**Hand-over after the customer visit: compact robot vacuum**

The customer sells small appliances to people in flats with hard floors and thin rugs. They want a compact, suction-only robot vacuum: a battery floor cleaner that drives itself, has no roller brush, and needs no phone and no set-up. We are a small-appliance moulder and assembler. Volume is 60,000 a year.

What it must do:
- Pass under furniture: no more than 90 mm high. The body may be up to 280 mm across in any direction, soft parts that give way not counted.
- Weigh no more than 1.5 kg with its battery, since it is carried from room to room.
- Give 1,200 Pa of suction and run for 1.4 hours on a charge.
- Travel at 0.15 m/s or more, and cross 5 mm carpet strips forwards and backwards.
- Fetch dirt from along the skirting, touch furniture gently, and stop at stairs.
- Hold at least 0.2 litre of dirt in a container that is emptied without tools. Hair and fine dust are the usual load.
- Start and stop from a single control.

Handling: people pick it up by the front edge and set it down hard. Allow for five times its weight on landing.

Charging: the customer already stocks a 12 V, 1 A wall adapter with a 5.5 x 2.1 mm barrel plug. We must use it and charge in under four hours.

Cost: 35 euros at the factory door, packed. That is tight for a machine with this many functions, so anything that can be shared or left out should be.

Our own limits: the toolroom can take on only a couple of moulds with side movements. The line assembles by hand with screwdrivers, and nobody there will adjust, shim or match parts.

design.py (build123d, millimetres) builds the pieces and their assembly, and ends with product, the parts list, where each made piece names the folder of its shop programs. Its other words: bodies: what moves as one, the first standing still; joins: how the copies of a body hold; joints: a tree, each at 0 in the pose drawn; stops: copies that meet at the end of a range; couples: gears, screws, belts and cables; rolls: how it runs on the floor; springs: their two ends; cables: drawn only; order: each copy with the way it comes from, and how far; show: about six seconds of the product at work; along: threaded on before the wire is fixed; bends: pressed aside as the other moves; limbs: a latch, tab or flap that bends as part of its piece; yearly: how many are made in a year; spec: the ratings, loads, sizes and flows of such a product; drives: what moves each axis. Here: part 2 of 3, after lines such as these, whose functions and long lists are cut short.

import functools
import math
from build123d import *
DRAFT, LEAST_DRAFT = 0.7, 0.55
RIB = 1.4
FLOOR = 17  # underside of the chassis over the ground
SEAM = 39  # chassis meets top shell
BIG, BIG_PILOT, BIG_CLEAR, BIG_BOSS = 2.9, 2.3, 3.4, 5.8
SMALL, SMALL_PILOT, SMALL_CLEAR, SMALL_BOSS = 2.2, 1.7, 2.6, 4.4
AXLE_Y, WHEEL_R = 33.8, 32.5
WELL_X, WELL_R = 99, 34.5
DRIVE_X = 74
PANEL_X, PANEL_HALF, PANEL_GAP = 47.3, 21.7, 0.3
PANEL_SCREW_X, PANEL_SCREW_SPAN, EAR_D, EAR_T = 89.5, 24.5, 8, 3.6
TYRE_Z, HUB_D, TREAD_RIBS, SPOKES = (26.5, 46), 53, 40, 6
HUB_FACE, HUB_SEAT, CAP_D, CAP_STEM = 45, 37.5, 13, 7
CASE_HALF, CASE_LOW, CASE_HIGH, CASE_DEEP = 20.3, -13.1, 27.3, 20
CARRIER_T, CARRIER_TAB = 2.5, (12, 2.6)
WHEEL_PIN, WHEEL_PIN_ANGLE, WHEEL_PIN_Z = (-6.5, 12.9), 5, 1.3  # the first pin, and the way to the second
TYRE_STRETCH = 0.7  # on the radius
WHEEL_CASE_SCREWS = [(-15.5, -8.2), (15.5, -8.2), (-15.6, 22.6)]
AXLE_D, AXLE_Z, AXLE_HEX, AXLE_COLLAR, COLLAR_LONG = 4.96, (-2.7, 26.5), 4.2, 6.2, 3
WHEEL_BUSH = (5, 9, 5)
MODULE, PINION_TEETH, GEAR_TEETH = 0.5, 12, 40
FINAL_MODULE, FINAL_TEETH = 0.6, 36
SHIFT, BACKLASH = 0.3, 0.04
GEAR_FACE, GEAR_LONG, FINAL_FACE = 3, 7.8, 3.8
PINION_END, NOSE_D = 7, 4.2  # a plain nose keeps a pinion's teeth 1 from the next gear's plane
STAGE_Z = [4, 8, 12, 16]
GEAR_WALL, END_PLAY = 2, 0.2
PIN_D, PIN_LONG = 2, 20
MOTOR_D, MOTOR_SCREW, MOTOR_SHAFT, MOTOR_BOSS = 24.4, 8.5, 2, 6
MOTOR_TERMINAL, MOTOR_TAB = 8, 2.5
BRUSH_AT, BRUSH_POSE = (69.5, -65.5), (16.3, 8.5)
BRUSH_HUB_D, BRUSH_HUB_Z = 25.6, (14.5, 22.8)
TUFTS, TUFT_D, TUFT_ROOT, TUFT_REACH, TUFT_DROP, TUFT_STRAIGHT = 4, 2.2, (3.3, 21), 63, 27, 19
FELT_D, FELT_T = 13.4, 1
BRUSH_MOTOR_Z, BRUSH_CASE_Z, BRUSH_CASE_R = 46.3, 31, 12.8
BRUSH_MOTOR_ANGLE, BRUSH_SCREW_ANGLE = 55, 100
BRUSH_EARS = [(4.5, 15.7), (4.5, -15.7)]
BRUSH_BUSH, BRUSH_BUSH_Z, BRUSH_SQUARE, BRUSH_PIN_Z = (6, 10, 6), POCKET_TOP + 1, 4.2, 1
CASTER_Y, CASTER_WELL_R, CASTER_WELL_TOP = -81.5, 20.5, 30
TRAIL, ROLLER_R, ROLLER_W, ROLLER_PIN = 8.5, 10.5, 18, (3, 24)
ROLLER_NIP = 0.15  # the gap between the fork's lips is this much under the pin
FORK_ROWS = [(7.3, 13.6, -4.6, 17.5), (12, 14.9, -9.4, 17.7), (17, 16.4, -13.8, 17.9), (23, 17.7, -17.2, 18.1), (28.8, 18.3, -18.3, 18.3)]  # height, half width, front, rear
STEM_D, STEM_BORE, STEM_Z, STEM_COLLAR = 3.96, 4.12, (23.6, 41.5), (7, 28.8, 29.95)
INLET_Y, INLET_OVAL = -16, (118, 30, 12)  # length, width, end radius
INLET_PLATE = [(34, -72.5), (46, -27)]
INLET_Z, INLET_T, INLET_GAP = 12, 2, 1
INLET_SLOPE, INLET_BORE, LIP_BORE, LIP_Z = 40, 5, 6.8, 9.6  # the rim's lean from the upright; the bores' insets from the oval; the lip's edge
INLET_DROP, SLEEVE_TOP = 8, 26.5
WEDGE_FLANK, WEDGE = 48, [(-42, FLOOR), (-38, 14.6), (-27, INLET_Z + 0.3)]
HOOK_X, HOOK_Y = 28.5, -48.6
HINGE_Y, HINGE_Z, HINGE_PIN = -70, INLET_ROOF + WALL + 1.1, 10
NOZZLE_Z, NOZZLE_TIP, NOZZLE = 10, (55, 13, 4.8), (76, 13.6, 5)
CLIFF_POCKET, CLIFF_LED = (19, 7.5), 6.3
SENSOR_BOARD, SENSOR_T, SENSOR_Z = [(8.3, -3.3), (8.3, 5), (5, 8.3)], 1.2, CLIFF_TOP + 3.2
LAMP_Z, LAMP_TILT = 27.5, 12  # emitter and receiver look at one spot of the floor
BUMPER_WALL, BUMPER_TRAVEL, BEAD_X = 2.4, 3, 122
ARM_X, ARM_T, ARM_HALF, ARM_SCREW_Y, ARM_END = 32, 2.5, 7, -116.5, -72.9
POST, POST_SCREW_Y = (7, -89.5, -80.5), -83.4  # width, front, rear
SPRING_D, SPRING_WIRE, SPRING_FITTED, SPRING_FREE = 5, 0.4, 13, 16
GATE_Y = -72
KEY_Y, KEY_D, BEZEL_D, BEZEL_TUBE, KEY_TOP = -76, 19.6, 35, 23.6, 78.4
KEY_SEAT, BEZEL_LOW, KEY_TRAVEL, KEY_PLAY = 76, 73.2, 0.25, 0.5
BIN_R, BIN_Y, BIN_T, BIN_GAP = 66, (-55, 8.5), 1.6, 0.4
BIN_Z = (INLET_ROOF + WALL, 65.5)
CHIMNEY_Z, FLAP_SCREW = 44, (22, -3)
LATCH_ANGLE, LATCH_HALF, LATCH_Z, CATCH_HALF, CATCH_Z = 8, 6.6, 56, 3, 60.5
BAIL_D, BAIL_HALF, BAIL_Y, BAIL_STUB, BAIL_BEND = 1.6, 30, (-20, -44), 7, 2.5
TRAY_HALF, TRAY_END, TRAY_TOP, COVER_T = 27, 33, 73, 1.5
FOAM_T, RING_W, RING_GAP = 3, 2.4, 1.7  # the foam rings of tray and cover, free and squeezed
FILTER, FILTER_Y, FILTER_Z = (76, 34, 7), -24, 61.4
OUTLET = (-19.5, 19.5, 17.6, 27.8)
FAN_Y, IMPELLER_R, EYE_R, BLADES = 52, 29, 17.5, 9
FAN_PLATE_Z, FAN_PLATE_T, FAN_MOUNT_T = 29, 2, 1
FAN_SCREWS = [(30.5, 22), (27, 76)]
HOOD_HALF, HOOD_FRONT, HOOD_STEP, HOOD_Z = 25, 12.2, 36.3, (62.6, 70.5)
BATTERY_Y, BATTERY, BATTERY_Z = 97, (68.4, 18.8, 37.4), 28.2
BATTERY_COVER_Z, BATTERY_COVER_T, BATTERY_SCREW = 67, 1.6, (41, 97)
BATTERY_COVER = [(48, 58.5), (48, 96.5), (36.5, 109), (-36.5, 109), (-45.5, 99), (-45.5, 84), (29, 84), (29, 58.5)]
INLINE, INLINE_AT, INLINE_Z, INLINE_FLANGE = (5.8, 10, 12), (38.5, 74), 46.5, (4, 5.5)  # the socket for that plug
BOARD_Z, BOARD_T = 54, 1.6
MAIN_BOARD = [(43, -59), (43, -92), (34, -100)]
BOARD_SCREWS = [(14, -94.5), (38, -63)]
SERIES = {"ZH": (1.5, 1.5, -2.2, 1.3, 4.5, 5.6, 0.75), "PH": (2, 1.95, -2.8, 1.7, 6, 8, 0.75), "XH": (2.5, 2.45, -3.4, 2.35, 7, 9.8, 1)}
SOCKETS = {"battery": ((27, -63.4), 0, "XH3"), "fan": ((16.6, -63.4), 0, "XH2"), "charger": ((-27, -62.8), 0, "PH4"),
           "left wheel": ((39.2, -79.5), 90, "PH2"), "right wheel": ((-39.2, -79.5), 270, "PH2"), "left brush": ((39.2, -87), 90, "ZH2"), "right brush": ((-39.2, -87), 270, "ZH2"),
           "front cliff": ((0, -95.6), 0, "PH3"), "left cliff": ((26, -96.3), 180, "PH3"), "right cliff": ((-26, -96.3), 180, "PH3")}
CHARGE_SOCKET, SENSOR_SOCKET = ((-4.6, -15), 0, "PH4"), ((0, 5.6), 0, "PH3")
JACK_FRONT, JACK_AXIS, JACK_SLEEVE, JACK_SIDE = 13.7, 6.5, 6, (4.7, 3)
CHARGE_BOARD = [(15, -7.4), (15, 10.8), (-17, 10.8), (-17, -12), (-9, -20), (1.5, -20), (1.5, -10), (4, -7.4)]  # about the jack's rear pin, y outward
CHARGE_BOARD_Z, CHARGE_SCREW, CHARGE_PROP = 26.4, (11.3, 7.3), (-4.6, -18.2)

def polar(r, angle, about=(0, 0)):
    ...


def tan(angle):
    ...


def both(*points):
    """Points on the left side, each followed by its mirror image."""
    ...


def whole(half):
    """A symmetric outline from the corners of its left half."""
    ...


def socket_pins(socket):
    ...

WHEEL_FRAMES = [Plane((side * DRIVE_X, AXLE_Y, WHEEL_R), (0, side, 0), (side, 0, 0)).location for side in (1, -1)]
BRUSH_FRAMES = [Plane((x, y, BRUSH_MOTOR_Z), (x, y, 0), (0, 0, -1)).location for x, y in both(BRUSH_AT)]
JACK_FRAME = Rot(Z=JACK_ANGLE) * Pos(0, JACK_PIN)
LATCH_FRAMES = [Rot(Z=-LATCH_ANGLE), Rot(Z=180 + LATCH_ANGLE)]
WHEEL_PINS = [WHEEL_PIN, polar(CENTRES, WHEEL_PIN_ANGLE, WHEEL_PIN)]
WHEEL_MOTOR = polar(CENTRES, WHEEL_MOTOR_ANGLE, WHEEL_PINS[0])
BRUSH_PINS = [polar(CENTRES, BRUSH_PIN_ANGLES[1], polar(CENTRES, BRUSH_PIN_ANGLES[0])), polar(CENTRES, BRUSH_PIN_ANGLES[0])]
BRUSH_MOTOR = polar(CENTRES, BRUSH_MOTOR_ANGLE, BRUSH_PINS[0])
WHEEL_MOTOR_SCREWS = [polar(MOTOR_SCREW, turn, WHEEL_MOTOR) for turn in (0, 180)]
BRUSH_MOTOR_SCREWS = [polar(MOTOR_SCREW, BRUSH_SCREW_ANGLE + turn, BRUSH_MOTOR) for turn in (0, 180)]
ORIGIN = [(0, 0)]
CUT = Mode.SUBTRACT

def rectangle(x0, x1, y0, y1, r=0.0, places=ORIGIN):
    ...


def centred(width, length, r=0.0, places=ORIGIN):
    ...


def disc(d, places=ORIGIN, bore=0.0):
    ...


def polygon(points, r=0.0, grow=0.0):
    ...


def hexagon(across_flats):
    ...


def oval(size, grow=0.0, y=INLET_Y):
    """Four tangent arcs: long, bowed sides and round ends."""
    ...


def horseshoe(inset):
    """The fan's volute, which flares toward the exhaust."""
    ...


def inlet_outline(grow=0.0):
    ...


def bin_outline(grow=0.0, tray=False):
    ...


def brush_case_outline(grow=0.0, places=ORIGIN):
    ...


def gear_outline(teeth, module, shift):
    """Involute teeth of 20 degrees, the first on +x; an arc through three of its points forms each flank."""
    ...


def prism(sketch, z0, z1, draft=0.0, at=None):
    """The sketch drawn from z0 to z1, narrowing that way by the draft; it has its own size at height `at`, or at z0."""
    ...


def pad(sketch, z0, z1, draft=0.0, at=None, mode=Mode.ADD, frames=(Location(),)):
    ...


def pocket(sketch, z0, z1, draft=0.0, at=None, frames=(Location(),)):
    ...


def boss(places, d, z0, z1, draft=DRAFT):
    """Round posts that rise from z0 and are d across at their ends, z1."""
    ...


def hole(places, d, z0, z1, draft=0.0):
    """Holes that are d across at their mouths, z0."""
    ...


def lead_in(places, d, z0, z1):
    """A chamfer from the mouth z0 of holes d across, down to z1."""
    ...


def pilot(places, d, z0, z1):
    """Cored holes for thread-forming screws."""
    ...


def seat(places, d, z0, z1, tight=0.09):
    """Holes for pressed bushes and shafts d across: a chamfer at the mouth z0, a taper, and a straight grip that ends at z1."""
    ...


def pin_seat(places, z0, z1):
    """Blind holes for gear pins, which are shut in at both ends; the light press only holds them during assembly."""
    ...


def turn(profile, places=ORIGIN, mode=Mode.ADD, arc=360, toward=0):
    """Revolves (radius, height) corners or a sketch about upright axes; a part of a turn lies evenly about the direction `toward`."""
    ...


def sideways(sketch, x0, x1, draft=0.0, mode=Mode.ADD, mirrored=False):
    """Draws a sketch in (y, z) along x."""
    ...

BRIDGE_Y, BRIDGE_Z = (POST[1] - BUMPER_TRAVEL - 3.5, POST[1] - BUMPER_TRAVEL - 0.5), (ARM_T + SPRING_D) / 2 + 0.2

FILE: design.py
def make_bumper_arm():
    """Slides on a post of the chassis. Its window and bridge cage the spring, and the window sets both ends of the stroke; its flag breaks the beam of an optical gate."""
    spring_end = POST[1] - SPRING_FITTED
    with BuildPart() as arm:
        with BuildSketch() as plan:
            add(polygon(whole([(3, ARM_SCREW_Y - 2.4), (3, ARM_SCREW_Y + 2), (ARM_HALF, ARM_SCREW_Y + 5), (ARM_HALF, ARM_END)]), 1))
            add(rectangle(-SPRING_D / 2 - 0.2, SPRING_D / 2 + 0.2, spring_end, POST[1]), mode=CUT)
            add(rectangle(-POST[0] / 2 - 0.2, POST[0] / 2 + 0.2, POST[1] - BUMPER_TRAVEL, POST[2]), mode=CUT)
            add(rectangle(-1.5, 1.5, spring_end - 1, spring_end + 3, 0.6))
            add(disc(SMALL_CLEAR, [(0, ARM_SCREW_Y)]), mode=CUT)
        pad(plan.sketch, 0, ARM_T)
        pad(rectangle(-SPRING_D / 2 - 1.6, SPRING_D / 2 + 1.6, *BRIDGE_Y), ARM_T, BRIDGE_Z + 1.2)
        pocket(rectangle(-SPRING_D / 2 - 0.2, SPRING_D / 2 + 0.2, *BRIDGE_Y), ARM_T, BRIDGE_Z)
        pad(rectangle(-0.8, 0.8, ARM_END - 5, ARM_END), ARM_T, BOARD_Z - SEAM - 5.5, 1)
    return arm.part


def make_bumper_spring():
    with BuildPart() as spring:
        pad(disc(SPRING_D, bore=SPRING_D - 2 * SPRING_WIRE), 0, SPRING_FITTED)
    return spring.part


# ================================================================ gears


def wheel_of_gear(teeth, module, z0, z1):
    pad(gear_outline(teeth, module, -SHIFT), z0, z1)


def double_gear(pinion_module, pinion_end):
    with BuildPart() as gear:
        wheel_of_gear(GEAR_TEETH, MODULE, 0, GEAR_FACE)
        pad(gear_outline(PINION_TEETH, pinion_module, SHIFT), GEAR_FACE, pinion_end)
        pad(disc(NOSE_D), GEAR_FACE, GEAR_LONG)
        pocket(disc(15.6, bore=9.4), GEAR_FACE, GEAR_FACE - 1, 10)
        hole(ORIGIN, PIN_D + 0.15, GEAR_LONG, 0)
        lead_in(ORIGIN, PIN_D + 0.15, 0, 0.4)
    return gear.part


def make_first_gear():
    return double_gear(MODULE, PINION_END)


def make_second_gear():
    return double_gear(MODULE, PINION_END)


def make_third_gear():
    return double_gear(FINAL_MODULE, GEAR_LONG)


PINION_LONG = 4.2


def make_motor_pinion():
    with BuildPart() as pinion:
        pad(gear_outline(PINION_TEETH, MODULE, SHIFT), 0, PINION_LONG)
        hole(ORIGIN, MOTOR_SHAFT - 0.04, 0, PINION_LONG)
        lead_in(ORIGIN, MOTOR_SHAFT - 0.04, 0, 0.4)
    return pinion.part


def make_axle_gear():
    """Pressed on the axle's hexagon as far as its lip, which centres it on the ground journal."""
    with BuildPart() as gear:
        wheel_of_gear(FINAL_TEETH, FINAL_MODULE, 0, FINAL_FACE)
        pocket(disc(16.4, bore=11), FINAL_FACE, FINAL_FACE - 1.4, 10)
        pocket(hexagon(AXLE_COLLAR - 0.04), 0, COLLAR_LONG)
        pocket(hexagon(AXLE_COLLAR - 0.04), 0, 0.4, 30, at=0.4)
        hole(ORIGIN, AXLE_D - 0.04, 0, FINAL_FACE)
        lead_in(ORIGIN, AXLE_D - 0.04, COLLAR_LONG, COLLAR_LONG + 0.3)
    return gear.part


BRUSH_SHOULDER = BRUSH_MOTOR_Z - BRUSH_HUB_Z[1] - STAGE_Z[2]
BRUSH_SOCKET = 4.5


def make_brush_spindle():
    """The last gear of a brush drive, in one with its journal and the square for the hub."""
    with BuildPart() as spindle:
        wheel_of_gear(GEAR_TEETH, MODULE, 0, GEAR_FACE)
        pocket(disc(15.6, bore=9.4), GEAR_FACE, GEAR_FACE - 1, 10)
        pad(disc(8.4), GEAR_FACE, GEAR_FACE + 0.25)
        pad(disc(BRUSH_BUSH[0] - 0.15), GEAR_FACE, BRUSH_SHOULDER, LEAST_DRAFT)
        pad(centred(BRUSH_SQUARE, BRUSH_SQUARE, 0.5), BRUSH_SHOULDER, BRUSH_SHOULDER + BRUSH_SOCKET, LEAST_DRAFT)
        hole(ORIGIN, 2.8, 0, 8, 1)
        pilot(ORIGIN, SMALL_PILOT, BRUSH_SHOULDER + BRUSH_SOCKET, BRUSH_SHOULDER - 1.8)
    return spindle.part


# ================================================================ wheel drive


def motor_seat(motor, screws):
    hole([motor], MOTOR_BOSS + 0.15, 0, GEAR_WALL)
    hole(screws, 2.3, 0, GEAR_WALL)


def gear_pin_bosses(pins, floor):
    for pin, stage in zip(pins, STAGE_Z):
        boss([pin], SMALL_BOSS - 0.2, GEAR_WALL, stage - END_PLAY)
        pin_seat([pin], stage - END_PLAY, floor)


def wheel_case_outline(grow=0.0):
    return rectangle(-CASE_HALF - grow, CASE_HALF + grow, CASE_LOW - grow, CASE_HIGH + grow, 4 + grow)


def make_wheel_gear_case():
    bush_end = GEAR_WALL - WHEEL_BUSH[2]
    with BuildPart() as case:
        pad(wheel_case_outline(), CASE_DEEP, 0, LEAST_DRAFT)
        pocket(wheel_case_outline(-1.35), CASE_DEEP, GEAR_WALL, LEAST_DRAFT)
        boss(ORIGIN, WHEEL_BUSH[1] + 3.4, 0, bush_end - 1.5, 1)
        seat(ORIGIN, WHEEL_BUSH[1], GEAR_WALL, bush_end)
        gear_pin_bosses(WHEEL_PINS, WHEEL_PIN_Z)
        motor_seat(WHEEL_MOTOR, WHEEL_MOTOR_SCREWS)
        hole(WHEEL_CASE_SCREWS, SMALL_CLEAR, 0, GEAR_WALL)
    return case.part


CARRIER_SPLIT = PANEL_SCREW_X - DRIVE_X
CARRIER_LIP = CASE_DEEP + WHEEL_BUSH[2] + 1


def carrier_outline():
    (width, high), top = CARRIER_TAB, CASE_HIGH
    return wheel_case_outline() + rectangle(-CASE_HALF, CASE_HALF, CASE_LOW - 1, 0) + rectangle(-width / 2, width / 2, top - 1, top + high)


def make_wheel_carrier():
    """The flush panel in the underside, in one with the lid of the gear case. Its tab bears on a fin of the top shell when the wheel is overloaded."""
    under, face = FLOOR - WHEEL_R, CASE_DEEP + CARRIER_T
    upward = [Plane((0, under, 0), (1, 0, 0), (0, 1, 0)).location]
    ears = both((PANEL_SCREW_SPAN, -CARRIER_SPLIT))
    panel = rectangle(-PANEL_HALF, PANEL_HALF, under, CASE_LOW - 0.15)
    with BuildPart() as carrier:
        pad(panel, CARRIER_SPLIT, PANEL_X - DRIVE_X, LEAST_DRAFT)
        fillet(carrier.faces().sort_by(Axis.Z)[0].edges().sort_by(SortBy.LENGTH)[:2], 2.7)
        pad(panel, CARRIER_SPLIT, WELL_X - DRIVE_X, LEAST_DRAFT)
        pad(carrier_outline(), CASE_DEEP, face)
        pad(disc(EAR_D, ears), 0, EAR_T, frames=upward)
        for far in (-EAR_D, EAR_D):
            pocket(rectangle(-4.5, 4.5, under + EAR_T, under + EAR_T + 1, places=both((PANEL_SCREW_SPAN, 0))), CARRIER_SPLIT, CARRIER_SPLIT + far / 2, -DRAFT)
        pocket(disc(5, ears), -1, EAR_T - 1.6, 1, frames=upward)
        pocket(disc(SMALL_CLEAR, ears), 0, EAR_T, frames=upward)
        boss(ORIGIN, WHEEL_BUSH[1] + 3.4, face, CARRIER_LIP, 1)
        seat(ORIGIN, WHEEL_BUSH[1], CASE_DEEP, CASE_DEEP + WHEEL_BUSH[2])
        hole(ORIGIN, WHEEL_BUSH[0] + 0.8, CASE_DEEP, CARRIER_LIP)
        boss([WHEEL_PINS[1]], SMALL_BOSS - 0.2, CASE_DEEP, STAGE_Z[1] + GEAR_LONG + END_PLAY)
        pin_end = WHEEL_PIN_Z + PIN_LONG + 0.2
        pocket(disc(PIN_D + 0.06, WHEEL_PINS), STAGE_Z[2], pin_end, DRAFT, at=pin_end)
        boss(WHEEL_CASE_SCREWS, SMALL_BOSS - 0.1, CASE_DEEP, GEAR_WALL, DRAFT)
        hole(WHEEL_CASE_SCREWS, SMALL_PILOT, GEAR_WALL, GEAR_WALL + 7, DRAFT)
    return carrier.part


AXLE_TAP = 5.5


def make_axle():
    with BuildPart() as axle:
        pad(disc(AXLE_D), *AXLE_Z)
        chamfer(axle.edges().group_by(Axis.Z)[0], 0.4)
        pad(hexagon(AXLE_COLLAR), STAGE_Z[3], STAGE_Z[3] + COLLAR_LONG)
        pad(hexagon(AXLE_HEX), AXLE_Z[1], HUB_SEAT)
        turn([(0, HUB_SEAT), (1, HUB_SEAT), (1, HUB_SEAT - AXLE_TAP), (0.8, HUB_SEAT - AXLE_TAP), (0.8, HUB_SEAT - AXLE_TAP - 1.5), (0, HUB_SEAT - AXLE_TAP - 2)], mode=CUT)
    return axle.part


HUB_FLANGE = (TYRE_Z[0] + 0.5, TYRE_Z[0] + 2)
AROUND_HUB = [Rot(Z=360 / SPOKES * k) for k in range(SPOKES)]


def hub_r(z):
    return HUB_D / 2 + (HUB_FACE - z) * tan(DRAFT)


def make_wheel_hub():
    (low, step), back = HUB_FLANGE, HUB_FACE - 2.6
    with BuildSketch() as panes:
        add(disc(HUB_D - 5.5, bore=CAP_D + 4))
        with PolarLocations(0, SPOKES, 90):
            Polygon((0, -1), (HUB_D / 2, -5.6), (HUB_D / 2, 5.6), (0, 1), align=None, mode=CUT)
    with BuildPart() as hub:
        turn([(0, AXLE_Z[1]), (4.6, AXLE_Z[1]), (4.9, back), (HUB_D / 2 - 1.9, back), (HUB_D / 2 - 1.7, low), (HUB_D / 2 + 1.8, low), (HUB_D / 2 + 1.8, step), (hub_r(step), step),
              (hub_r(HUB_FACE - 0.6), HUB_FACE - 0.6), (HUB_D / 2 - 0.6, HUB_FACE), (0, HUB_FACE)])
        pad(rectangle(4, HUB_D / 2 - 1, -0.5, 0.5), low + 3, back + 0.5, -DRAFT, frames=[Rot(Z=30) * f for f in AROUND_HUB])
        pocket(panes.sketch, HUB_FACE, HUB_FACE - 1.2, 20)
        pocket(polygon([(15.5, -2), (HUB_D / 2 - 3, -3.3), (HUB_D / 2 - 3, 3.3), (15.5, 2)]), HUB_FACE, HUB_FACE - 1.2, 20, frames=[Rot(Z=90) * f for f in AROUND_HUB])
        # notches in the flange drive the tyre
        pocket(rectangle(HUB_D / 2 + 0.4, HUB_D, -3, 3), low, step, frames=AROUND_HUB)
        pocket(hexagon(AXLE_HEX + 0.1), HUB_SEAT, AXLE_Z[1], -LEAST_DRAFT)
        hole(ORIGIN, 2.3, HUB_SEAT, HUB_FACE)
        hole(ORIGIN, CAP_STEM, HUB_FACE, HUB_SEAT + 2)
    return hub.part


def make_hub_cap():
    """A soft plug, 0.4 larger than its hole."""
    r = CAP_STEM / 2
    with BuildPart() as cap:
        turn([(0, 0), (r - 1.1, 0), (r - 1.1, -3), (r - 0.3, -3), (r + 0.2, -2.2), (r + 0.2, 0), (CAP_D / 2, 0), (CAP_D / 2, 0.6), (CAP_D / 2 - 0.8, 1.2), (0, 1.2)])
    return cap.part


def make_tyre():
    # stretched by 2.6 percent onto the hub; its inside is drawn as moulded, its tread as fitted
    (low, high), step, base, r = TYRE_Z, HUB_FLANGE[1], WHEEL_R - 1.1, HUB_D / 2 - TYRE_STRETCH
    pitch = 360 / TREAD_RIBS
    with BuildPart() as tyre:
        turn([(r + 1.8, low), (base, low), (base, high), (HUB_D / 2 + 0.6, high), (r, HUB_FACE), (hub_r(step) - TYRE_STRETCH, step), (r + 1.8, step)])
        rib = polygon([polar(base - 0.3, -0.36 * pitch), polar(WHEEL_R, -0.22 * pitch), polar(WHEEL_R, 0.22 * pitch), polar(base - 0.3, 0.36 * pitch)])
        pad(rib, low, high, frames=[Rot(Z=pitch * (k + 0.22)) for k in range(TREAD_RIBS)])
        pad(rectangle(r + 0.45, r + 3, -2.85, 2.85), HUB_FLANGE[0], step, frames=AROUND_HUB)
    return tyre.part


# ================================================================ side brush


BRUSH_CASE_DEEP = BRUSH_MOTOR_Z - BRUSH_CASE_Z
BRUSH_EAR_T = 1.6


def make_brush_gear_case():
    with BuildPart() as case:
        pad(brush_case_outline(), BRUSH_CASE_DEEP, 0, DRAFT)
        pad(rectangle(-6, 3, -3, 3, 2.9), BRUSH_CASE_DEEP - BRUSH_EAR_T, BRUSH_CASE_DEEP, frames=[Location(ear, math.copysign(60, ear[1])) for ear in BRUSH_EARS])
        pocket(brush_case_outline(-RIB), BRUSH_CASE_DEEP, GEAR_WALL, DRAFT)
        gear_pin_bosses(BRUSH_PINS, BRUSH_PIN_Z)
        motor_seat(BRUSH_MOTOR, BRUSH_MOTOR_SCREWS)
        hole(BRUSH_EARS, SMALL_CLEAR, BRUSH_CASE_DEEP, BRUSH_CASE_DEEP - BRUSH_EAR_T)
    return case.part


AROUND_BRUSH = [Rot(Z=360 / TUFTS * k) for k in range(TUFTS)]
TUFT_FRAMES = [f * Pos(TUFT_ROOT[0], 0, TUFT_ROOT[1]) * Rot(Y=90 + TUFT_DROP) for f in AROUND_BRUSH]
BRUSH_SCREW_Z = BRUSH_HUB_Z[1] - BRUSH_SOCKET - 1.6


def brush_hub_blank():
    """The hub as moulded, before it is drilled for the tufts."""
    (low, high), r = BRUSH_HUB_Z, BRUSH_HUB_D / 2
    with BuildSketch() as rooms:
        add(disc(2 * r - 2.6, bore=9.4))
        with PolarLocations(0, 2, 0, 180):
            Rectangle(2 * r, 5.2, mode=CUT)
    with BuildPart() as hub:
        turn([(0, low), (r - 0.6, low), (r, low + 0.6), (r + (high - low - 0.6) * tan(9), high), (0, high)])
        pocket(rooms.sketch, high, low + 1.8, 1)
        pocket(rectangle(6.4, 10.6, -1.3, 1.3), low, high, 1, frames=AROUND_BRUSH)
        pocket(centred(BRUSH_SQUARE + 0.08, BRUSH_SQUARE + 0.08, 0.4), high, high - BRUSH_SOCKET, LEAST_DRAFT)
        hole(ORIGIN, 5, low, BRUSH_SCREW_Z, 1)
        hole(ORIGIN, SMALL_CLEAR, low, high)
    return hub.part


def make_brush_hub():
    with BuildPart() as hub:
        add(brush_hub_blank())
        pocket(disc(TUFT_D), 0, BRUSH_HUB_D / 2, frames=TUFT_FRAMES)
    return hub.part


def make_tuft():
    d = TUFT_D + 0.08
    with BuildPart() as tuft:
        with BuildLine(Plane.XZ):
            PolarLine(TUFT_ROOT, TUFT_STRAIGHT, -TUFT_DROP)
            TangentArc(polar(TUFT_STRAIGHT, -TUFT_DROP, TUFT_ROOT), (TUFT_REACH, d / 2 + 0.05), tangent=polar(1, -TUFT_DROP))
        with BuildSketch(Plane(TUFT_FRAMES[0])):
            Circle(d / 2)
        sweep()
    return tuft.part


def make_felt_washer():
    """Hugs the spindle and turns with it, clear of the chassis, inside a ring that keeps hair out of the bearing."""
    with BuildPart() as washer:
        pad(disc(FELT_D, bore=BRUSH_BUSH[0] - 0.4), 0, FELT_T)
    return washer.part


# ================================================================ caster


def fork_body(inset):
    with BuildPart() as body:
        for z, half, front, rear in FORK_ROWS:
            with BuildSketch(Plane.XY.offset(z)), Locations((0, (front + rear + 0.5 * inset) / 2)):
                Ellipse(half - inset, (rear - front) / 2 - 1.25 * inset)
        loft()
    return body.part


def roller_room(grow):
    """The roller's slot, arched in front like the barrel, and open behind."""
    half = ROLLER_W / 2 + 1 + grow
    with BuildSketch() as shape:
        add(disc(2 * (20 + grow), [(0, TRAIL - ROLLER_R - 0.9 + 20)]))
        add(rectangle(-half, half, -10, 30), mode=Mode.INTERSECT)
    return shape.sketch


FORK_ROOF = 2 * ROLLER_R + 1


def make_caster_fork():
    (d, long), low, top = ROLLER_PIN, FORK_ROWS[0][0], FORK_ROWS[-1][0]
    lip = (d - ROLLER_NIP) / 2
    with BuildPart() as hollow:
        add(fork_body(1.8))
        pocket(centred(50, 50), 0, 12.6)
        pocket(roller_room(1.7), 0, FORK_ROOF + 1.8, 1)
        pad(disc(8), 0, top + 1, 1, at=top, mode=CUT)
    with BuildSketch() as cradle:
        with Locations((TRAIL, ROLLER_R)):
            Circle(d / 2)
        # the pin snaps in past two lips
        Polygon((TRAIL - lip, ROLLER_R), (TRAIL - lip, ROLLER_R - 1.3), (TRAIL - 2, low - 0.1), (TRAIL + 2, low - 0.1), (TRAIL + lip, ROLLER_R - 1.3), (TRAIL + lip, ROLLER_R), align=None)
    with BuildPart() as fork:
        add(fork_body(0))
        add(hollow.part, mode=CUT)
        pocket(roller_room(0), low - 1, FORK_ROOF, 1)
        sideways(cradle.sketch, -long / 2 - 0.2, long / 2 + 0.2, mode=CUT)
        seat(ORIGIN, STEM_D, top, STEM_Z[0] - 0.2, tight=0.06)
    return fork.part


def make_caster_roller():
    half, hub, bore = ROLLER_W / 2, 3.1, ROLLER_PIN[0] / 2 + 0.07
    with BuildSketch() as profile:
        with BuildLine():
            ThreePointArc((ROLLER_R - 1.9, -half), (ROLLER_R, 0), (ROLLER_R - 1.9, half))
            for s in (1, -1):
                Polyline((ROLLER_R - 1.9, s * half), (ROLLER_R - 3.2, s * half), (ROLLER_R - 3.4, s * 1), (hub + 0.3, s * 1), (hub, s * (half + 0.7)), (bore + 0.1, s * (half + 0.7)), (bore, 0))
        make_face()
    with BuildPart() as roller:
        turn(profile.sketch)
    return roller.part


STEM_GROOVE = (3.2, SEAM + 0.15, SEAM + 0.8)


def make_caster_stem():
    (low, high), r, (groove, g0, g1) = STEM_Z, STEM_D / 2, STEM_GROOVE
    collar, c0, c1 = STEM_COLLAR
    with BuildPart() as stem:
        turn([(0, low), (r - 0.3, low), (r, low + 0.4), (r, c0), (collar / 2, c0), (collar / 2, c1), (r, c1), (r, g0), (groove / 2, g0), (groove / 2, g1), (r, g1), (r, high - 0.4), (r - 0.3, high), (0, high)])
    return stem.part


# ================================================================ inlet, bin and filter


BARB_TIP = HOOK_Y + 0.8
BARB_Z = HINGE_Z + (BIN_Z[0] - HINGE_Z + (BARB_TIP - HINGE_Y) * math.sin(math.radians(INLET_DROP))) / math.cos(math.radians(INLET_DROP))
HOOK_WINDOWS = rectangle(-5, 5, -0.4, 4, places=both((HOOK_X, HOOK_Y)))
LUG_HALF = 2


def make_inlet_surround():
    """Hangs from two pins in front and floats over the floor; two hooks end its drop. Its sleeve stays within 0.7 of the nozzle all the way, and its sloping rim rides over strips from either side."""
    top, ((x0, y0), (x1, y1)) = FLOOR + INLET_T, INLET_PLATE
    flanks = lambda inset: polygon(whole([(x0, y0), (2 * x1 - x0, 2 * y1 - y0)]), grow=-inset)
    with BuildPart() as wedge:
        sideways(polygon([*WEDGE, (-22, WEDGE[-1][1]), (-22, FLOOR + 0.5), (WEDGE[0][0], FLOOR + 0.5)]), -50, 50)
        pad(flanks(0.2), FLOOR, INLET_Z, WEDGE_FLANK, mode=Mode.INTERSECT)
    with BuildPart() as behind_wedge:
        sideways(polygon([(y + 0.5, z + INLET_T) for y, z in WEDGE] + [(-22, WEDGE[-1][1] + INLET_T), (-22, top + 1), (WEDGE[0][0] + 0.5, top + 1)]), -50, 50)
        pad(flanks(INLET_T + 1), top + 2, INLET_Z, WEDGE_FLANK - 20, at=top, mode=Mode.INTERSECT)
        pocket(oval(INLET_OVAL, 2 - INLET_BORE), INLET_Z, top + 2, 2)
    with BuildPart() as sleeve_bore:
        for z, grow, y in ((FLOOR, 1.1, INLET_Y + 0.25), (SLEEVE_TOP, 0.65, INLET_Y)):
            with BuildSketch(Plane.XY.offset(z)):
                add(oval(NOZZLE, grow, y))
        loft(ruled=True)
    with BuildPart() as surround:
        pad(inlet_outline(), FLOOR, top)
        pad(oval(INLET_OVAL, -0.1), FLOOR, INLET_Z, INLET_SLOPE)
        add(wedge.part)
        add(behind_wedge.part, mode=CUT)
        pocket(oval(INLET_OVAL, -INLET_BORE - 0.2), FLOOR, INLET_Z - 1, -DRAFT)
        pad(oval(NOZZLE, 2.4), top, SLEEVE_TOP, 4)
        add(sleeve_bore.part, mode=CUT)
        pocket(HOOK_WINDOWS, FLOOR, top)
        hook = [(HOOK_Y - 1.8, top), (HOOK_Y - 0.4, top), (HOOK_Y - 0.35, BARB_Z), (BARB_TIP, BARB_Z), (BARB_TIP, BARB_Z + 0.6), (HOOK_Y - 0.5, BARB_Z + 1.4), (HOOK_Y - 1.7, BARB_Z + 1.4)]
        with BuildPart() as hooks:
            sideways(polygon(hook), -50, 50)
            pad(centred(8, 20, places=both((HOOK_X, HOOK_Y))), top, BARB_Z + 2, DRAFT, mode=Mode.INTERSECT)
        # each pin snaps down into a slit lug, past two lips
        about_pin = lambda half: polygon([(HINGE_Y + y, HINGE_Z + z) for y, z in whole(half)])
        lug = about_pin([(2.3, top - HINGE_Z), (2.1, 1.7)]) - about_pin([(0.5, top - HINGE_Z), (0.55, 0), (0.8, 0), (0.8, 0.8), (1.2, 1.7)])
        with BuildPart() as lugs:
            sideways(lug - disc(PIN_D, [(HINGE_Y, HINGE_Z)]), -50, 50)
            pad(centred(2 * LUG_HALF, 20, places=both((HOOK_X, HINGE_Y))), top, HINGE_Z + 3, DRAFT, mode=Mode.INTERSECT)
    return surround.part


def make_inlet_lip():
    """Carries on the rim's slope. Dropped, it hangs 1 over the floor behind and 3.4 in front, where dirt comes in at about 5 m/s."""
    with BuildPart() as lip:
        pad(oval(INLET_OVAL, -INLET_BORE - 0.3), FLOOR, INLET_Z, -DRAFT)
        pad(oval(INLET_OVAL, -0.1 - (FLOOR - INLET_Z) * tan(INLET_SLOPE)), INLET_Z, LIP_Z, INLET_SLOPE - 5)
        pocket(oval(INLET_OVAL, -LIP_BORE), FLOOR, LIP_Z, DRAFT)
    return lip.part


def nozzle(tip_grow, grow, top):
    with BuildPart() as body:
        with BuildSketch(Plane.XY.offset(NOZZLE_Z)):
            add(oval(NOZZLE_TIP, tip_grow))
        with BuildSketch(Plane.XY.offset(top)):
            add(oval(NOZZLE, grow))
        loft(ruled=True)
    return body.part


def make_dust_bin():
    """Its nozzle reaches down through the inlet's sleeve and ends inside under a flap, which throws the dirt forward."""
    (low, high), blisters, groove = BIN_Z, both((HOOK_X, HOOK_Y - 0.7)), SLEEVE_TOP + 0.6
    with BuildPart() as dust_bin:
        pad(bin_outline(), high, low, LEAST_DRAFT)
        pocket(bin_outline(-BIN_T), high, low + BIN_T, LEAST_DRAFT)
        pocket(bin_outline(0.5 - BIN_T), high, high - 1.4, 22)
        pad(rectangle(-6.3, 6.3, -4.7, 3.6, places=blisters), low + 1, BARB_Z + 3.4, 2)
        pocket(centred(9.6, 4.2, 0.4, blisters), low, BARB_Z + 1.9, 2)
        pad(rectangle(BIN_R - 0.8, BIN_R + 0.9, -CATCH_HALF, CATCH_HALF), high, CATCH_Z, DRAFT, frames=LATCH_FRAMES)
        pad(oval(NOZZLE, 2.9 + BIN_T), groove + BIN_T, low + 1, -DRAFT)
        pocket(oval(NOZZLE, 2.9), low, groove, DRAFT)
        add(nozzle(0, 0, FLOOR - 0.5))
        pad(oval(NOZZLE), FLOOR - 0.5, groove, -LEAST_DRAFT)
        pad(oval(NOZZLE), CHIMNEY_Z, groove + 1, -DRAFT)
        add(nozzle(-2.1, -1.7, FLOOR + 0.6), mode=CUT)
        pocket(oval(NOZZLE, -1.7), FLOOR + 0.6, CHIMNEY_Z + 1, -DRAFT)
        # posts of the flap, cored from below; the screws' flanges stop on shoulders and squeeze it by a fifth
        boss(both(FLAP_SCREW), FLAP_POST, low + 1, CHIMNEY_Z)
        pad(disc(FLAP_SHOULDER, both(FLAP_SCREW)), CHIMNEY_Z, FLAP_SEAT)
        hole(both(FLAP_SCREW), 3.2, low, FLAP_SEAT - 9.5, 1)
        pilot(both(FLAP_SCREW), SMALL_PILOT + 0.1, FLAP_SEAT, FLAP_SEAT - 8)
    return dust_bin.part


FLAP_T, FLAP_LIFT, FLAP_POST, FLAP_SHOULDER = 0.5, 45, 6, 3.7
FLAP_ROOT, FLAP_SEAT = FLAP_SCREW[1] - FLAP_POST / 2 - 0.4, CHIMNEY_Z + 0.8 * FLAP_T


def flap_outline():
    return rectangle(-NOZZLE[0] / 2, NOZZLE[0] / 2, INLET_Y - NOZZLE[1] / 2, FLAP_SCREW[1] + 4.6, 3) - disc(FLAP_SHOULDER + 0.2, both(FLAP_SCREW))


def make_dust_flap():
    with BuildPart() as flap:
        pad(flap_outline(), 0, FLAP_T)
    return flap.part


MESH_T, TRAY_WALL = 0.3, 1.5
MESH_Z = FILTER_Z - 2 - MESH_T


def filter_outline(grow=0.0):
    return centred(FILTER[0] + 2 * grow, FILTER[1] + 2 * grow, 2 + grow, [(0, FILTER_Y)])


def make_filter_tray():
    """Shuts the bin, carries the mesh and the filter, and leads the clean air back to the fan."""
    low, sunk = BIN_Z[1], MESH_Z
    with BuildPart() as tray:
        pad(bin_outline(tray=True), low, TRAY_TOP, DRAFT)
        pocket(bin_outline(-TRAY_WALL, tray=True), TRAY_TOP, low + BIN_T, DRAFT)
        pocket(bin_outline(0.5 - TRAY_WALL, tray=True), TRAY_TOP, TRAY_TOP - 1.4, 24)
        pad(bin_outline(-BIN_T - RING_GAP), low, low - FOAM_T - 0.4, LEAST_DRAFT)
        pocket(bin_outline(-BIN_T - RING_GAP - 1.2), low - FOAM_T - 0.4, low, 1)
        pad(filter_outline(1.9), low, sunk - 1.5, 1)
        pocket(filter_outline(0.25), sunk, low + BIN_T, -1)
        pocket(centred(16, FILTER[1] - 5, 1.5, [(x, FILTER_Y) for x in (-27, -9, 9, 27)]), sunk, sunk - 1.5)
        pocket(rectangle(*OUTLET, 2), low, low + BIN_T)
    return tray.part


COVER_TOP = TRAY_TOP + COVER_T
BAIL_Z, BAIL_LUG = COVER_TOP + BAIL_D / 2 + 0.05, (BAIL_HALF + 3, BAIL_HALF + 5.4)

def latch_windows(low):
    return [frame * solid for frame in LATCH_FRAMES for solid in prism(rectangle(BIN_R - 0.1, BIN_R + 4, -CATCH_HALF - 0.3, CATCH_HALF + 0.3), low, COVER_TOP, -3, at=CATCH_Z)]


def bail_eye():
    r = BAIL_D / 2 + 0.15
    return disc(2 * r, [(BAIL_Y[0], COVER_TOP + r)]) + rectangle(BAIL_Y[0] - r, BAIL_Y[0] + r, COVER_TOP, COVER_TOP + r)


def make_bin_cover():
    """Two loops reach down past the tray and snap 0.7 under the bin's catches, so that the bail carries all three; a finger lifts each loop off by its tab."""
    top, dish = COVER_TOP, lambda grow: centred(30 + 2 * grow, 14.5 + 2 * grow, 4 + grow, [(0, BAIL_Y[1] + 3.8)])
    with BuildPart() as latches:
        pad(rectangle(BIN_R - 1, BIN_R + 1.75, -LATCH_HALF, LATCH_HALF), TRAY_TOP, top, frames=LATCH_FRAMES)
        pad(rectangle(BIN_R + 0.05, BIN_R + 1.75, -LATCH_HALF, LATCH_HALF), TRAY_TOP, LATCH_Z, LEAST_DRAFT, frames=LATCH_FRAMES)
        pad(rectangle(BIN_R + 1, BIN_R + 2.8, -CATCH_HALF, CATCH_HALF), CATCH_Z - 0.1, CATCH_Z - 1.6, frames=LATCH_FRAMES)
        pocket(polygon([(BIN_R, LATCH_Z + 2.4), (BIN_R, LATCH_Z), (BIN_R + 1.05, LATCH_Z)]), -9, 9, frames=[frame * Plane.XZ.location for frame in LATCH_FRAMES])
    with BuildPart() as cover:
        pad(bin_outline(-0.1, tray=True), TRAY_TOP, top)
        pad(bin_outline(-TRAY_WALL - RING_GAP, tray=True), TRAY_TOP, TRAY_TOP - FOAM_T - 0.4, DRAFT)
        pocket(bin_outline(-TRAY_WALL - RING_GAP - 1.3, tray=True), TRAY_TOP - FOAM_T - 0.4, TRAY_TOP, 1)
        add(latches.part)
        add(latch_windows(CATCH_Z - 0.1), mode=CUT)
        # fingers that hold the filter down, the bail's lugs, and a dish for the fingertip under it
        pad(centred(1.1, 9, places=both(*[(FILTER[0] / 2 - 0.9, FILTER_Y + dy) for dy in (-9, 9)])), FILTER_Z + FILTER[2], TRAY_TOP, -1)
        pad(centred(BAIL_LUG[1] - BAIL_LUG[0], 5.4, places=both((sum(BAIL_LUG) / 2, BAIL_Y[0]))), top, top + 3, 1)
        sideways(bail_eye(), BAIL_LUG[0], BAIL_LUG[1], mode=CUT, mirrored=True)
        pad(dish(0.8), TRAY_TOP, TRAY_TOP - 2.5, 20)
        pocket(dish(0), top, top - 2.5, 20)
    return cover.part


def make_bin_bail():
    pivot, grip = BAIL_Y
    with BuildPart() as bail:
        with BuildLine():
            FilletPolyline(*whole([(BAIL_HALF + BAIL_STUB, pivot), (BAIL_HALF, pivot), (BAIL_HALF, grip)]), radius=BAIL_BEND)
        with BuildSketch(Plane((BAIL_HALF + BAIL_STUB, pivot, 0), z_dir=(-1, 0, 0))):
            Circle(BAIL_D / 2)
        sweep()
    return bail.part


def foam_ring(wall, tray):
    """Firm, closed-cell foam round a spigot. The mouth below squeezes it by 29 percent; it only seals."""
    with BuildPart() as ring:
        pad(bin_outline(RING_W - RING_GAP - wall, tray) - bin_outline(-RING_GAP - wall, tray), 0, FOAM_T)
    return ring.part


def make_tray_seal():
    return foam_ring(BIN_T, False)


def make_cover_seal():
    return foam_ring(TRAY_WALL, True)


def make_filter_seal():
    """Soft foam under the filter's frame, squeezed by a third."""
    with BuildPart() as seal:
        pad(filter_outline(0.1) - centred(FILTER[0] - 5.4, FILTER[1] - 5.4, 1, [(0, FILTER_Y)]), 0, FOAM_T)
    return seal.part


def make_filter_mesh():
    with BuildPart() as mesh:
        pad(filter_outline(-0.1), 0, MESH_T)
    return mesh.part


def make_hepa_filter():
    """Pleated paper in a frame."""
    width, length, high = FILTER
    pleats = 18
    step = (width - 4) / (2 * pleats)
    ridge = [(-width / 2 + 2 + k * step, 0.6 + (high - 1.8) * (k % 2)) for k in range(2 * pleats + 1)]
    with BuildPart() as cartridge:
        pad(filter_outline(), 0, high)
        pocket(centred(width - 4.4, length - 4, places=[(0, FILTER_Y)]), 0, high)
        pad(polygon(ridge + [(x, z + 0.9) for x, z in reversed(ridge)]), -FILTER_Y - length / 2 + 1, -FILTER_Y + length / 2 - 1, frames=[Plane.XZ.location])
    return cartridge.part


SEAL_T = 4


def seal_outline():
    x0, x1, y0, y1 = OUTLET
    return rectangle(x0 - 5.8, x1 + 5.8, y0 - 5, y1 + 5, 4) - rectangle(*OUTLET, 2)


def make_fan_seal():
    """Soft foam, squeezed by 27 percent under the filter tray with about 2.5 N."""
    with BuildPart() as seal:
        pad(seal_outline(), 0, SEAL_T)
    return seal.part


# ================================================================ fan


FAN_MOTOR_Z = FAN_PLATE_Z + FAN_PLATE_T + 0.85 * FAN_MOUNT_T
FAN_MOTOR_SCREWS = both((MOTOR_SCREW, FAN_Y))
HOOD_FLANGE, HOOD_NOTCH, LEAD_SEAL = 1.6, (7, 6), (9.4, 8)
LEAD_AT = (HOOD_HALF, FAN_Y, FAN_PLATE_Z + FAN_PLATE_T + HOOD_NOTCH[1] / 2)
SHROUD = [(EYE_R, 26.2), (IMPELLER_R, 23.8)]  # its underside
IMPELLER_Z = 17


def make_impeller():
    """Nine blades curved backward; 45.6 m/s at their tips at 15,000 rpm give about 1,245 Pa."""
    low = IMPELLER_Z
    with BuildSketch() as blade:
        with BuildLine() as camber:
            ThreePointArc(polar(13.5, 0), polar(21, -27), polar(IMPELLER_R - 0.7, -47))
        SlotArc(camber.wire(), 1.2)
    with BuildPart() as blades:
        pad(blade.sketch, 27.4, low + 1, -1, frames=[Rot(Z=360 / BLADES * k) for k in range(BLADES)])
        turn([(EYE_R - 0.05, 28), (EYE_R - 0.05, SHROUD[0][1]), *SHROUD, (IMPELLER_R, 28)], mode=CUT)
    with BuildPart() as impeller:
        turn([(MOTOR_SHAFT / 2 - 0.02, low + 1), (2.6, low + 1), (2.7, low + 5.6), (3.8, low + 5.6), (7.5, low + 1.8), (11.5, low), (IMPELLER_R, low), (IMPELLER_R, low + 1.4), (12, low + 1.4), (8.3, low + 3.1),
              (2.8, low + 9), (MOTOR_SHAFT / 2 + 0.3, low + 9), (MOTOR_SHAFT / 2 - 0.02, low + 8.5)])
        add(blades.part)
    return impeller.part


def make_impeller_shroud():
    (eye, z0), (rim, z1) = SHROUD
    with BuildPart() as shroud:
        turn([(eye, z0), (rim, z1), (rim, z1 + 1.2), (eye + 1.2, z0 + 1), (eye + 1.1, FAN_PLATE_Z - 0.6), (eye, FAN_PLATE_Z - 0.6)])
    return shroud.part


def make_fan_plate():
    """Roofs the volute and carries the motor on three spokes over the impeller's eye. The screws clamp it on two spacers, with the rubber round them squeezed by 15 percent.
    Its slit sleeve holds the battery socket upright while the top shell comes down."""
    top, spokes, socket_seat = FAN_PLATE_Z + FAN_PLATE_T, [Pos(0, FAN_Y) * Rot(Z=90 + 120 * k) for k in range(3)], INLINE_Z + INLINE_FLANGE[0]
    with BuildSketch() as plan:
        add(horseshoe(-1))
        add(rectangle(-34.5, 34.5, HOOD_FRONT - 0.2, FAN_Y, 4))
        add(rectangle(-120, 120, BATTERY_Y - 13, 140), mode=CUT)
    with BuildSketch() as eye:
        add(disc(2 * EYE_R, [(0, FAN_Y)], MOTOR_D + 0.6))
        with Locations((0, FAN_Y)), PolarLocations(EYE_R - 2, 3, 90):
            Rectangle(10, 5, mode=CUT)
    with BuildPart() as plate:
        pad(plan.sketch, FAN_PLATE_Z, top)
        pad(disc(4.6, FAN_MOTOR_SCREWS), FAN_PLATE_Z, FAN_MOTOR_Z)
        pocket(eye.sketch, FAN_PLATE_Z, FAN_MOTOR_Z)
        hole([(0, FAN_Y)], MOTOR_BOSS + 0.4, FAN_PLATE_Z, FAN_MOTOR_Z)
        hole(FAN_MOTOR_SCREWS, 2.3, FAN_PLATE_Z, FAN_MOTOR_Z)
        hole(both(*FAN_SCREWS), BIG_CLEAR, FAN_PLATE_Z, FAN_MOTOR_Z)
        pad(rectangle(MOTOR_D / 2 + 0.3, EYE_R + 4.5, -0.8, 0.8), top, top + 5, 1, frames=spokes)
        pad(centred(INLINE[0] + 2.8, INLINE[1] + 2.8, 1, [INLINE_AT]), socket_seat, top, -LEAST_DRAFT)
        pocket(centred(INLINE[0] + 0.4, INLINE[1] + 0.4, places=[INLINE_AT]), socket_seat, top, LEAST_DRAFT)
        pocket(rectangle(-1.8, 1.8, -INLINE[1], 0, places=[INLINE_AT]), socket_seat, top + 3, LEAST_DRAFT)
    return plate.part


def mount_outline():
    return disc(MOTOR_D, bore=MOTOR_BOSS + 0.2) - centred(11, 5, 2.4, both((MOTOR_SCREW + 3, 0)))


def make_fan_mount():
    with BuildPart() as mount:
        pad(mount_outline(), 0, FAN_MOUNT_T)
    return mount.part


def hood_outline(grow=0.0):
    half = HOOD_HALF + 1 + grow
    with BuildSketch() as shape:
        add(rectangle(-half, half, HOOD_FRONT - grow, FAN_Y + half))
        fillet(shape.vertices().group_by(Axis.Y)[-1], half - 3)
        fillet(shape.vertices().group_by(Axis.Y)[0], 4 + grow)
    return shape.sketch


def hood_body(inset):
    low = FAN_PLATE_Z + FAN_PLATE_T
    with BuildPart() as body:
        pad(hood_outline(-inset), low, HOOD_Z[1] - inset, DRAFT)
        pocket(rectangle(-40, 40, 0, HOOD_STEP + inset), HOOD_Z[1] + 1, HOOD_Z[0] - inset, 1, at=HOOD_Z[0])
    return body.part


STEADY_ANGLES, STEADY_Z, MOUTH_SLOTS, MOUTH_BAR = (90, 200, 340), 55, 7, 1.2


def make_fan_hood():
    """Three ribs steady the motor's tail in a fall; bars across the mouth keep things out of the impeller while the bin is away."""
    low, can = FAN_PLATE_Z + FAN_PLATE_T, MOTOR_D / 2
    (x0, y0), (x1, y1) = FAN_SCREWS
    pitch = (OUTLET[1] - OUTLET[0] + MOUTH_BAR) / MOUTH_SLOTS
    with BuildPart() as ribs:
        pad(rectangle(can + 0.25, HOOD_HALF + 4, -0.6, 0.6), STEADY_Z, HOOD_Z[1], -LEAST_DRAFT, frames=[Pos(0, FAN_Y) * Rot(Z=angle) for angle in STEADY_ANGLES])
        turn([(0, STEADY_Z), (can + 2, STEADY_Z), (can, STEADY_Z + 3), (0, STEADY_Z + 3)], [(0, FAN_Y)], CUT)
        add(hood_body(0.8), mode=Mode.INTERSECT)
    with BuildPart() as hood:
        add(hood_body(0))
        pad(rectangle(-x0 - 3.6, x0 + 3.6, y0 - 4, y0 + 4, 3.5) + rectangle(-x1 - 4, x1 + 4, FAN_Y + 6, y1 + 4, 3.5), low, low + HOOD_FLANGE)
        add(hood_body(1.6), mode=CUT)
        add(ribs.part)
        pocket(rectangle(0, pitch - MOUTH_BAR, *OUTLET[2:], 1, [(OUTLET[0] + k * pitch, 0) for k in range(MOUTH_SLOTS)]), HOOD_Z[0], HOOD_Z[0] - 2)
        pocket(centred(6, HOOD_NOTCH[0], places=[LEAD_AT[:2]]), low, low + HOOD_NOTCH[1], 1, at=LEAD_AT[2])
        hole(both(*FAN_SCREWS), BIG_CLEAR, low, low + HOOD_FLANGE)
    return hood.part


def make_lead_seal():
    """Threaded on the fan's two wires and stuck to the plate; the hood's notch squeezes it shut on them."""
    with BuildPart() as seal:
        pad(centred(*LEAD_SEAL, 1.6) - disc(2.6), 0, SEAL_T)
    return seal.part


# ================================================================ battery, boards and sensors


def make_battery_cover():
    with BuildPart() as cover:
        pad(polygon(BATTERY_COVER, 2), BATTERY_COVER_Z, BATTERY_COVER_Z + BATTERY_COVER_T)
        hole(both(BATTERY_SCREW), SMALL_CLEAR, BATTERY_COVER_Z, BATTERY_COVER_Z + BATTERY_COVER_T)
    return cover.part


BATTERY_PAD = (50, 10, 2)


def make_battery_pad():
    with BuildPart() as foam:
        pad(centred(*BATTERY_PAD[:2], 2), 0, BATTERY_PAD[2])
    return foam.part


def make_battery_pack():
    """Two 18650 cells, one over the other, with their protection board, in a sleeve with a pull tab."""
    long, wide, high = BATTERY
    with BuildPart() as pack:
        sideways(rectangle(-wide / 2, wide / 2, 0, high, wide / 2 - 0.2), -long / 2, long / 2)
        chamfer(pack.faces().filter_by(Axis.X).edges(), 0.8)
        sideways(disc(4, [(side * (wide / 2 + 1.2), high / 2) for side in (1, -1)]), -long, long, mode=CUT)
        pad(rectangle(2 - long / 2, 9 - long / 2, -wide / 2 + 0.5, 1), high - 0.4, high - 0.1)
    return pack.part


PLUG_TOP = 14.3


def make_battery_socket():
    """XH 2.5 pin housing with a panel flange, on the robot's lead, mouth up."""
    width, length, high = INLINE
    with BuildPart() as housing:
        pad(centred(width, length, 0.4), 0, high)
        pad(centred(width + 3.4, length + 3.4, 0.8), *INLINE_FLANGE)
        pocket(centred(4.2, 8.3), high, 6.5)
    return housing.part


def make_battery_plug():
    """XH 2.5 housing on the pack's lead."""
    with BuildPart() as housing:
        pad(centred(4.24, 8.34), 6.5, PLUG_TOP - 1)
        pad(centred(5.6, 9.8, 0.4), PLUG_TOP - 1, PLUG_TOP)
    return housing.part


GATE_LEADS = [(x, y) for x in (-5, 5) for y in (-1.27, 1.27)]
LED_LEADS = both(*[(CLIFF_LED, y) for y in (-1.27, 1.27)])
JACK_SLOTS = [((0, 0), 2.7, 0.8), ((0, JACK_SLEEVE), 2.7, 0.8), ((-JACK_SIDE[0], JACK_SIDE[1]), 0.8, 2.7)]


def socket_holes(sockets, thick):
    for socket in sockets:
        hole(socket_pins(socket), SERIES[socket[2][:2]][-1], 0, thick)


def make_main_board():
    with BuildPart() as board:
        pad(polygon(whole(MAIN_BOARD)), 0, BOARD_T)
        hole(both(*BOARD_SCREWS), 2.7, 0, BOARD_T)
        hole([(x + dx, y + dy) for x, y in both((ARM_X, GATE_Y)) for dx, dy in GATE_LEADS], 0.8, 0, BOARD_T)
        socket_holes(SOCKETS.values(), BOARD_T)
    return board.part


def make_charge_board():
    with BuildPart() as board:
        pad(polygon(CHARGE_BOARD), 0, BOARD_T)
        hole(both(CHARGE_SCREW), 2.7, 0, BOARD_T)
        for at, width, length in JACK_SLOTS:
            pocket(centred(width, length, 0.39, [at]), 0, BOARD_T)
        socket_holes([CHARGE_SOCKET], BOARD_T)
    return board.part


def make_cliff_board():
    with BuildPart() as board:
        pad(polygon(whole(SENSOR_BOARD)), 0, SENSOR_T)
        hole(ORIGIN, 2.7, 0, SENSOR_T)
        hole(LED_LEADS, 0.9, 0, SENSOR_T)
        socket_holes([SENSOR_SOCKET], SENSOR_T)
    return board.part


def make_cliff_divider():
    """Keeps the emitter's light from reaching the receiver directly."""
    with BuildPart() as divider:
        pad(centred(7, CLIFF_POCKET[1] - 0.6, 0.6), CASTER_WELL_TOP, FLOOR + 1, LEAST_DRAFT)
        pilot(ORIGIN, SMALL_PILOT, CASTER_WELL_TOP, FLOOR + 4)
    return divider.part


# ================================================================ bought parts


def motor_can(long):
    """Brushed motor with its front on z = 0, two M2 threads along x and two terminals behind."""
    with BuildPart() as motor:
        pad(disc(MOTOR_D), 0, 2.5 - long)
        fillet(motor.faces().sort_by(Axis.Z)[-1].edges(), 0.9)
        pad(disc(MOTOR_D - 1), 2.5 - long, -long)
        pad(disc(MOTOR_BOSS), -long - 1.2, 1.2)
        pad(centred(0.4, 2.4, places=both((MOTOR_TERMINAL, 0))), -long, -long - MOTOR_TAB)
        hole(ORIGIN, MOTOR_SHAFT + 0.04, 1.2, -2.2)
        hole(both((MOTOR_SCREW, 0)), 2, 0, -3.6)
    return motor.part


def motor_shaft(long):
    with BuildPart() as shaft:
        pad(disc(MOTOR_SHAFT), -2.1, long)
        chamfer(shaft.edges().group_by(Axis.Z)[-1], 0.2)
    return shaft.part


def sintered_bush(bore, d, long):
    with BuildPart() as bush:
        pad(disc(d, bore=bore), 0, long)
        chamfer(bush.edges().filter_by(GeomType.CIRCLE), 0.3)
    return bush.part


def dowel(d, long):
    with BuildPart() as pin:
        pad(disc(d), 0, long)
        chamfer(pin.edges().filter_by(GeomType.CIRCLE), d / 10)
    return pin.part


def pan_screw(d, long, head, high, point):
    """Pan head with a cross recess; a thread-forming screw ends in a point."""
    tip = [(0.1 * d, -long), (d / 2, 0.8 * d - long)] if point else [(0.38 * d, -long), (d / 2, 0.12 * d - long)]
    with BuildPart() as screw:
        turn([(0, -long), *tip, (d / 2, 0), (head / 2, 0), (head / 2, 0.5 * high), (head / 3, high), (0, high)])
        pocket(centred(d, 0.25 * d) + centred(0.25 * d, d), high, 0.45 * high)
    return screw.part


def make_flap_screw():
    with BuildPart() as screw:
        add(pan_screw(SMALL, 6.5, 4.2, 2, True))
        pad(disc(FLAP_POST), 0, 0.6)
    return screw.part


def make_washer():
    with BuildPart() as washer:
        pad(disc(9, bore=3.2), 0, 0.8)
    return washer.part


def make_e_clip():
    with BuildPart() as clip:
        pad(disc(7, bore=STEM_GROOVE[0]) - polygon([(0, -1.35), (4, -1.6), (4, 1.6), (0, 1.35)]), 0, 0.6)
    return clip.part


def infrared_lamp():
    """3 mm case with its flange on the origin, tilted toward +x on its two formed leads."""
    with BuildPart() as case:
        pad(disc(3), 0, 5.2)
        fillet(case.edges().group_by(Axis.Z)[-1], 1.4)
        pad(disc(3.8), 0, 1)
    with BuildPart() as lamp:
        add(Rot(Y=LAMP_TILT) * case.part)
        pad(disc(0.6, [(0, -1.27), (0, 1.27)]), 0.4, LAMP_Z - SENSOR_Z - SENSOR_T - 0.8)
    return lamp.part


def jst_outline(kind, inset):
    pitch, beyond, front, back = SERIES[kind[:2]][:4]
    half = (int(kind[2:]) - 1) * pitch / 2 + beyond
    return rectangle(inset - half, half - inset, front + inset, back - inset)


def jst_key(kind, grow):
    pitch, _, _, back = SERIES[kind[:2]][:4]
    return rectangle(-pitch / 2 - grow, pitch / 2 + grow, back - 1, back)


def jst_socket(kind):
    high, _, drill = SERIES[kind[:2]][4:]
    with BuildPart() as socket:
        pad(jst_outline(kind, 0), 0, high)
        pocket(jst_outline(kind, 0.5), high, 1.2)
        pocket(jst_key(kind, 0.1), high, high / 2)
        pad(disc(drill - 0.25, socket_pins(((0, 0), 0, kind))), 0, -3.4)
    return socket.part


def jst_plug(kind):
    """Crimp housing, which friction locks in its socket."""
    high, mated = SERIES[kind[:2]][4:6]
    with BuildPart() as plug:
        pad(jst_outline(kind, 0.48), 1.2, mated)
        pad(jst_key(kind, 0), high / 2 + 0.2, mated)
        pad(jst_outline(kind, 0.05), mated - 0.7, mated)
    return plug.part


def make_optical_gate():
    with BuildPart() as gate:
        pad(centred(13.7, 6), 0, -10.6)
        pocket(centred(5, 7), -3, -11)
        pad(disc(0.5, GATE_LEADS), 0, BOARD_T + 1)
    return gate.part


def make_switch_body():
    with BuildPart() as body:
        pad(centred(6, 6), 0, 3.5)
        pad(centred(9, 0.7, places=[(0, -2.25), (0, 2.25)]), 0, 0.3)
        hole(ORIGIN, 3.7, 3.5, 2.7 - KEY_TRAVEL)
    return body.part


def make_switch_button():
    with BuildPart() as button:
        pad(disc(3.5), 2.7, 5)
        chamfer(button.edges().group_by(Axis.Z)[-1], 0.15)
    return button.part


ALONG_JACK = [Plane((0, 0, JACK_AXIS), (1, 0, 0), (0, 1, 0)).location]


def make_jack_body():
    """Barrel socket 5.5 x 2.1 for boards, its rear pin on the origin and its mouth toward +y."""
    with BuildPart() as body:
        pad(rectangle(-4.5, 4.5, JACK_FRONT - 3.5, JACK_FRONT), 0, 11)
        pad(rectangle(-4.5, 4.5, -0.8, JACK_FRONT - 1), 0, JACK_AXIS)
        pad(disc(8.1), -0.8, JACK_FRONT - 1, frames=ALONG_JACK)
        pocket(disc(6.4), JACK_FRONT, JACK_FRONT - 9.5, frames=ALONG_JACK)
    return body.part


def make_jack_contacts():
    with BuildPart() as metal:
        pad(disc(2), JACK_FRONT - 9.5, JACK_FRONT - 1, frames=ALONG_JACK)
        pad(centred(2.4, 0.4, places=[(0, 0), (0, JACK_SLEEVE)]), 0, -3.5)
        pad(centred(0.4, 2.4, places=[(-JACK_SIDE[0], JACK_SIDE[1])]), 3.5, -3.5)
    return metal.part


# ================================================================ places


def meshing(known_at, known_turn, known_teeth, at, teeth):
    """The angle of a gear at which its teeth lie in the gaps of a gear already placed."""
    way = math.degrees(math.atan2(at[1] - known_at[1], at[0] - known_at[0]))
    return way + 180 + 180 / teeth - (known_turn - way) * known_teeth / teeth


def train(last_turn, last_teeth, shafts):
    """Angles of the gears on the shafts, from the output back to the motor."""
    turns, known = [], ((0, 0), last_turn, last_teeth)
    for at in shafts:
        turns.append(meshing(*known, at, PINION_TEETH))
        known = (at, turns[-1], GEAR_TEETH)
    return turns


def on(frame, at, z, turn=0.0):
    return frame * Pos(*at, z) * Rot(Z=turn)


def point(location):
    return [round(v, 3) for v in location.position]


FLIP = Rot(X=180)
WORLD = Location()
SIDES = ["left", "right"]
BRUSH_PLACES = [Location(at, pose) for at, pose in zip(both(BRUSH_AT), BRUSH_POSE)]
SPINDLE_TURNS = [math.degrees(math.atan2(y, x)) - pose for (x, y), pose in zip(both(BRUSH_AT), BRUSH_POSE)]
WHEEL_TURNS = train(0, FINAL_TEETH, [WHEEL_PINS[0], WHEEL_PINS[1], WHEEL_PINS[0], WHEEL_MOTOR])
BRUSH_TURNS = [train(spindle, GEAR_TEETH, [BRUSH_PINS[1], BRUSH_PINS[0], BRUSH_MOTOR]) for spindle in SPINDLE_TURNS]
WHEEL_MOTORS = [on(frame, WHEEL_MOTOR, 0) for frame in WHEEL_FRAMES]
BRUSH_MOTORS = [on(frame, BRUSH_MOTOR, 0, BRUSH_SCREW_ANGLE) for frame in BRUSH_FRAMES]
FAN_MOTOR = Pos(0, FAN_Y, FAN_MOTOR_Z) * FLIP
CASTER = Pos(0, CASTER_Y)
ROLLER = CASTER * Pos(0, TRAIL, ROLLER_R) * Rot(Y=90)
JACK = JACK_FRAME * Pos(Z=CHARGE_BOARD_Z + BOARD_T)
SWITCH = Pos(0, KEY_Y, BOARD_Z + BOARD_T)
SPRING_Z = SEAM + ARM_T / 2
WASHER_Z = SEAM + ARM_T + 0.3
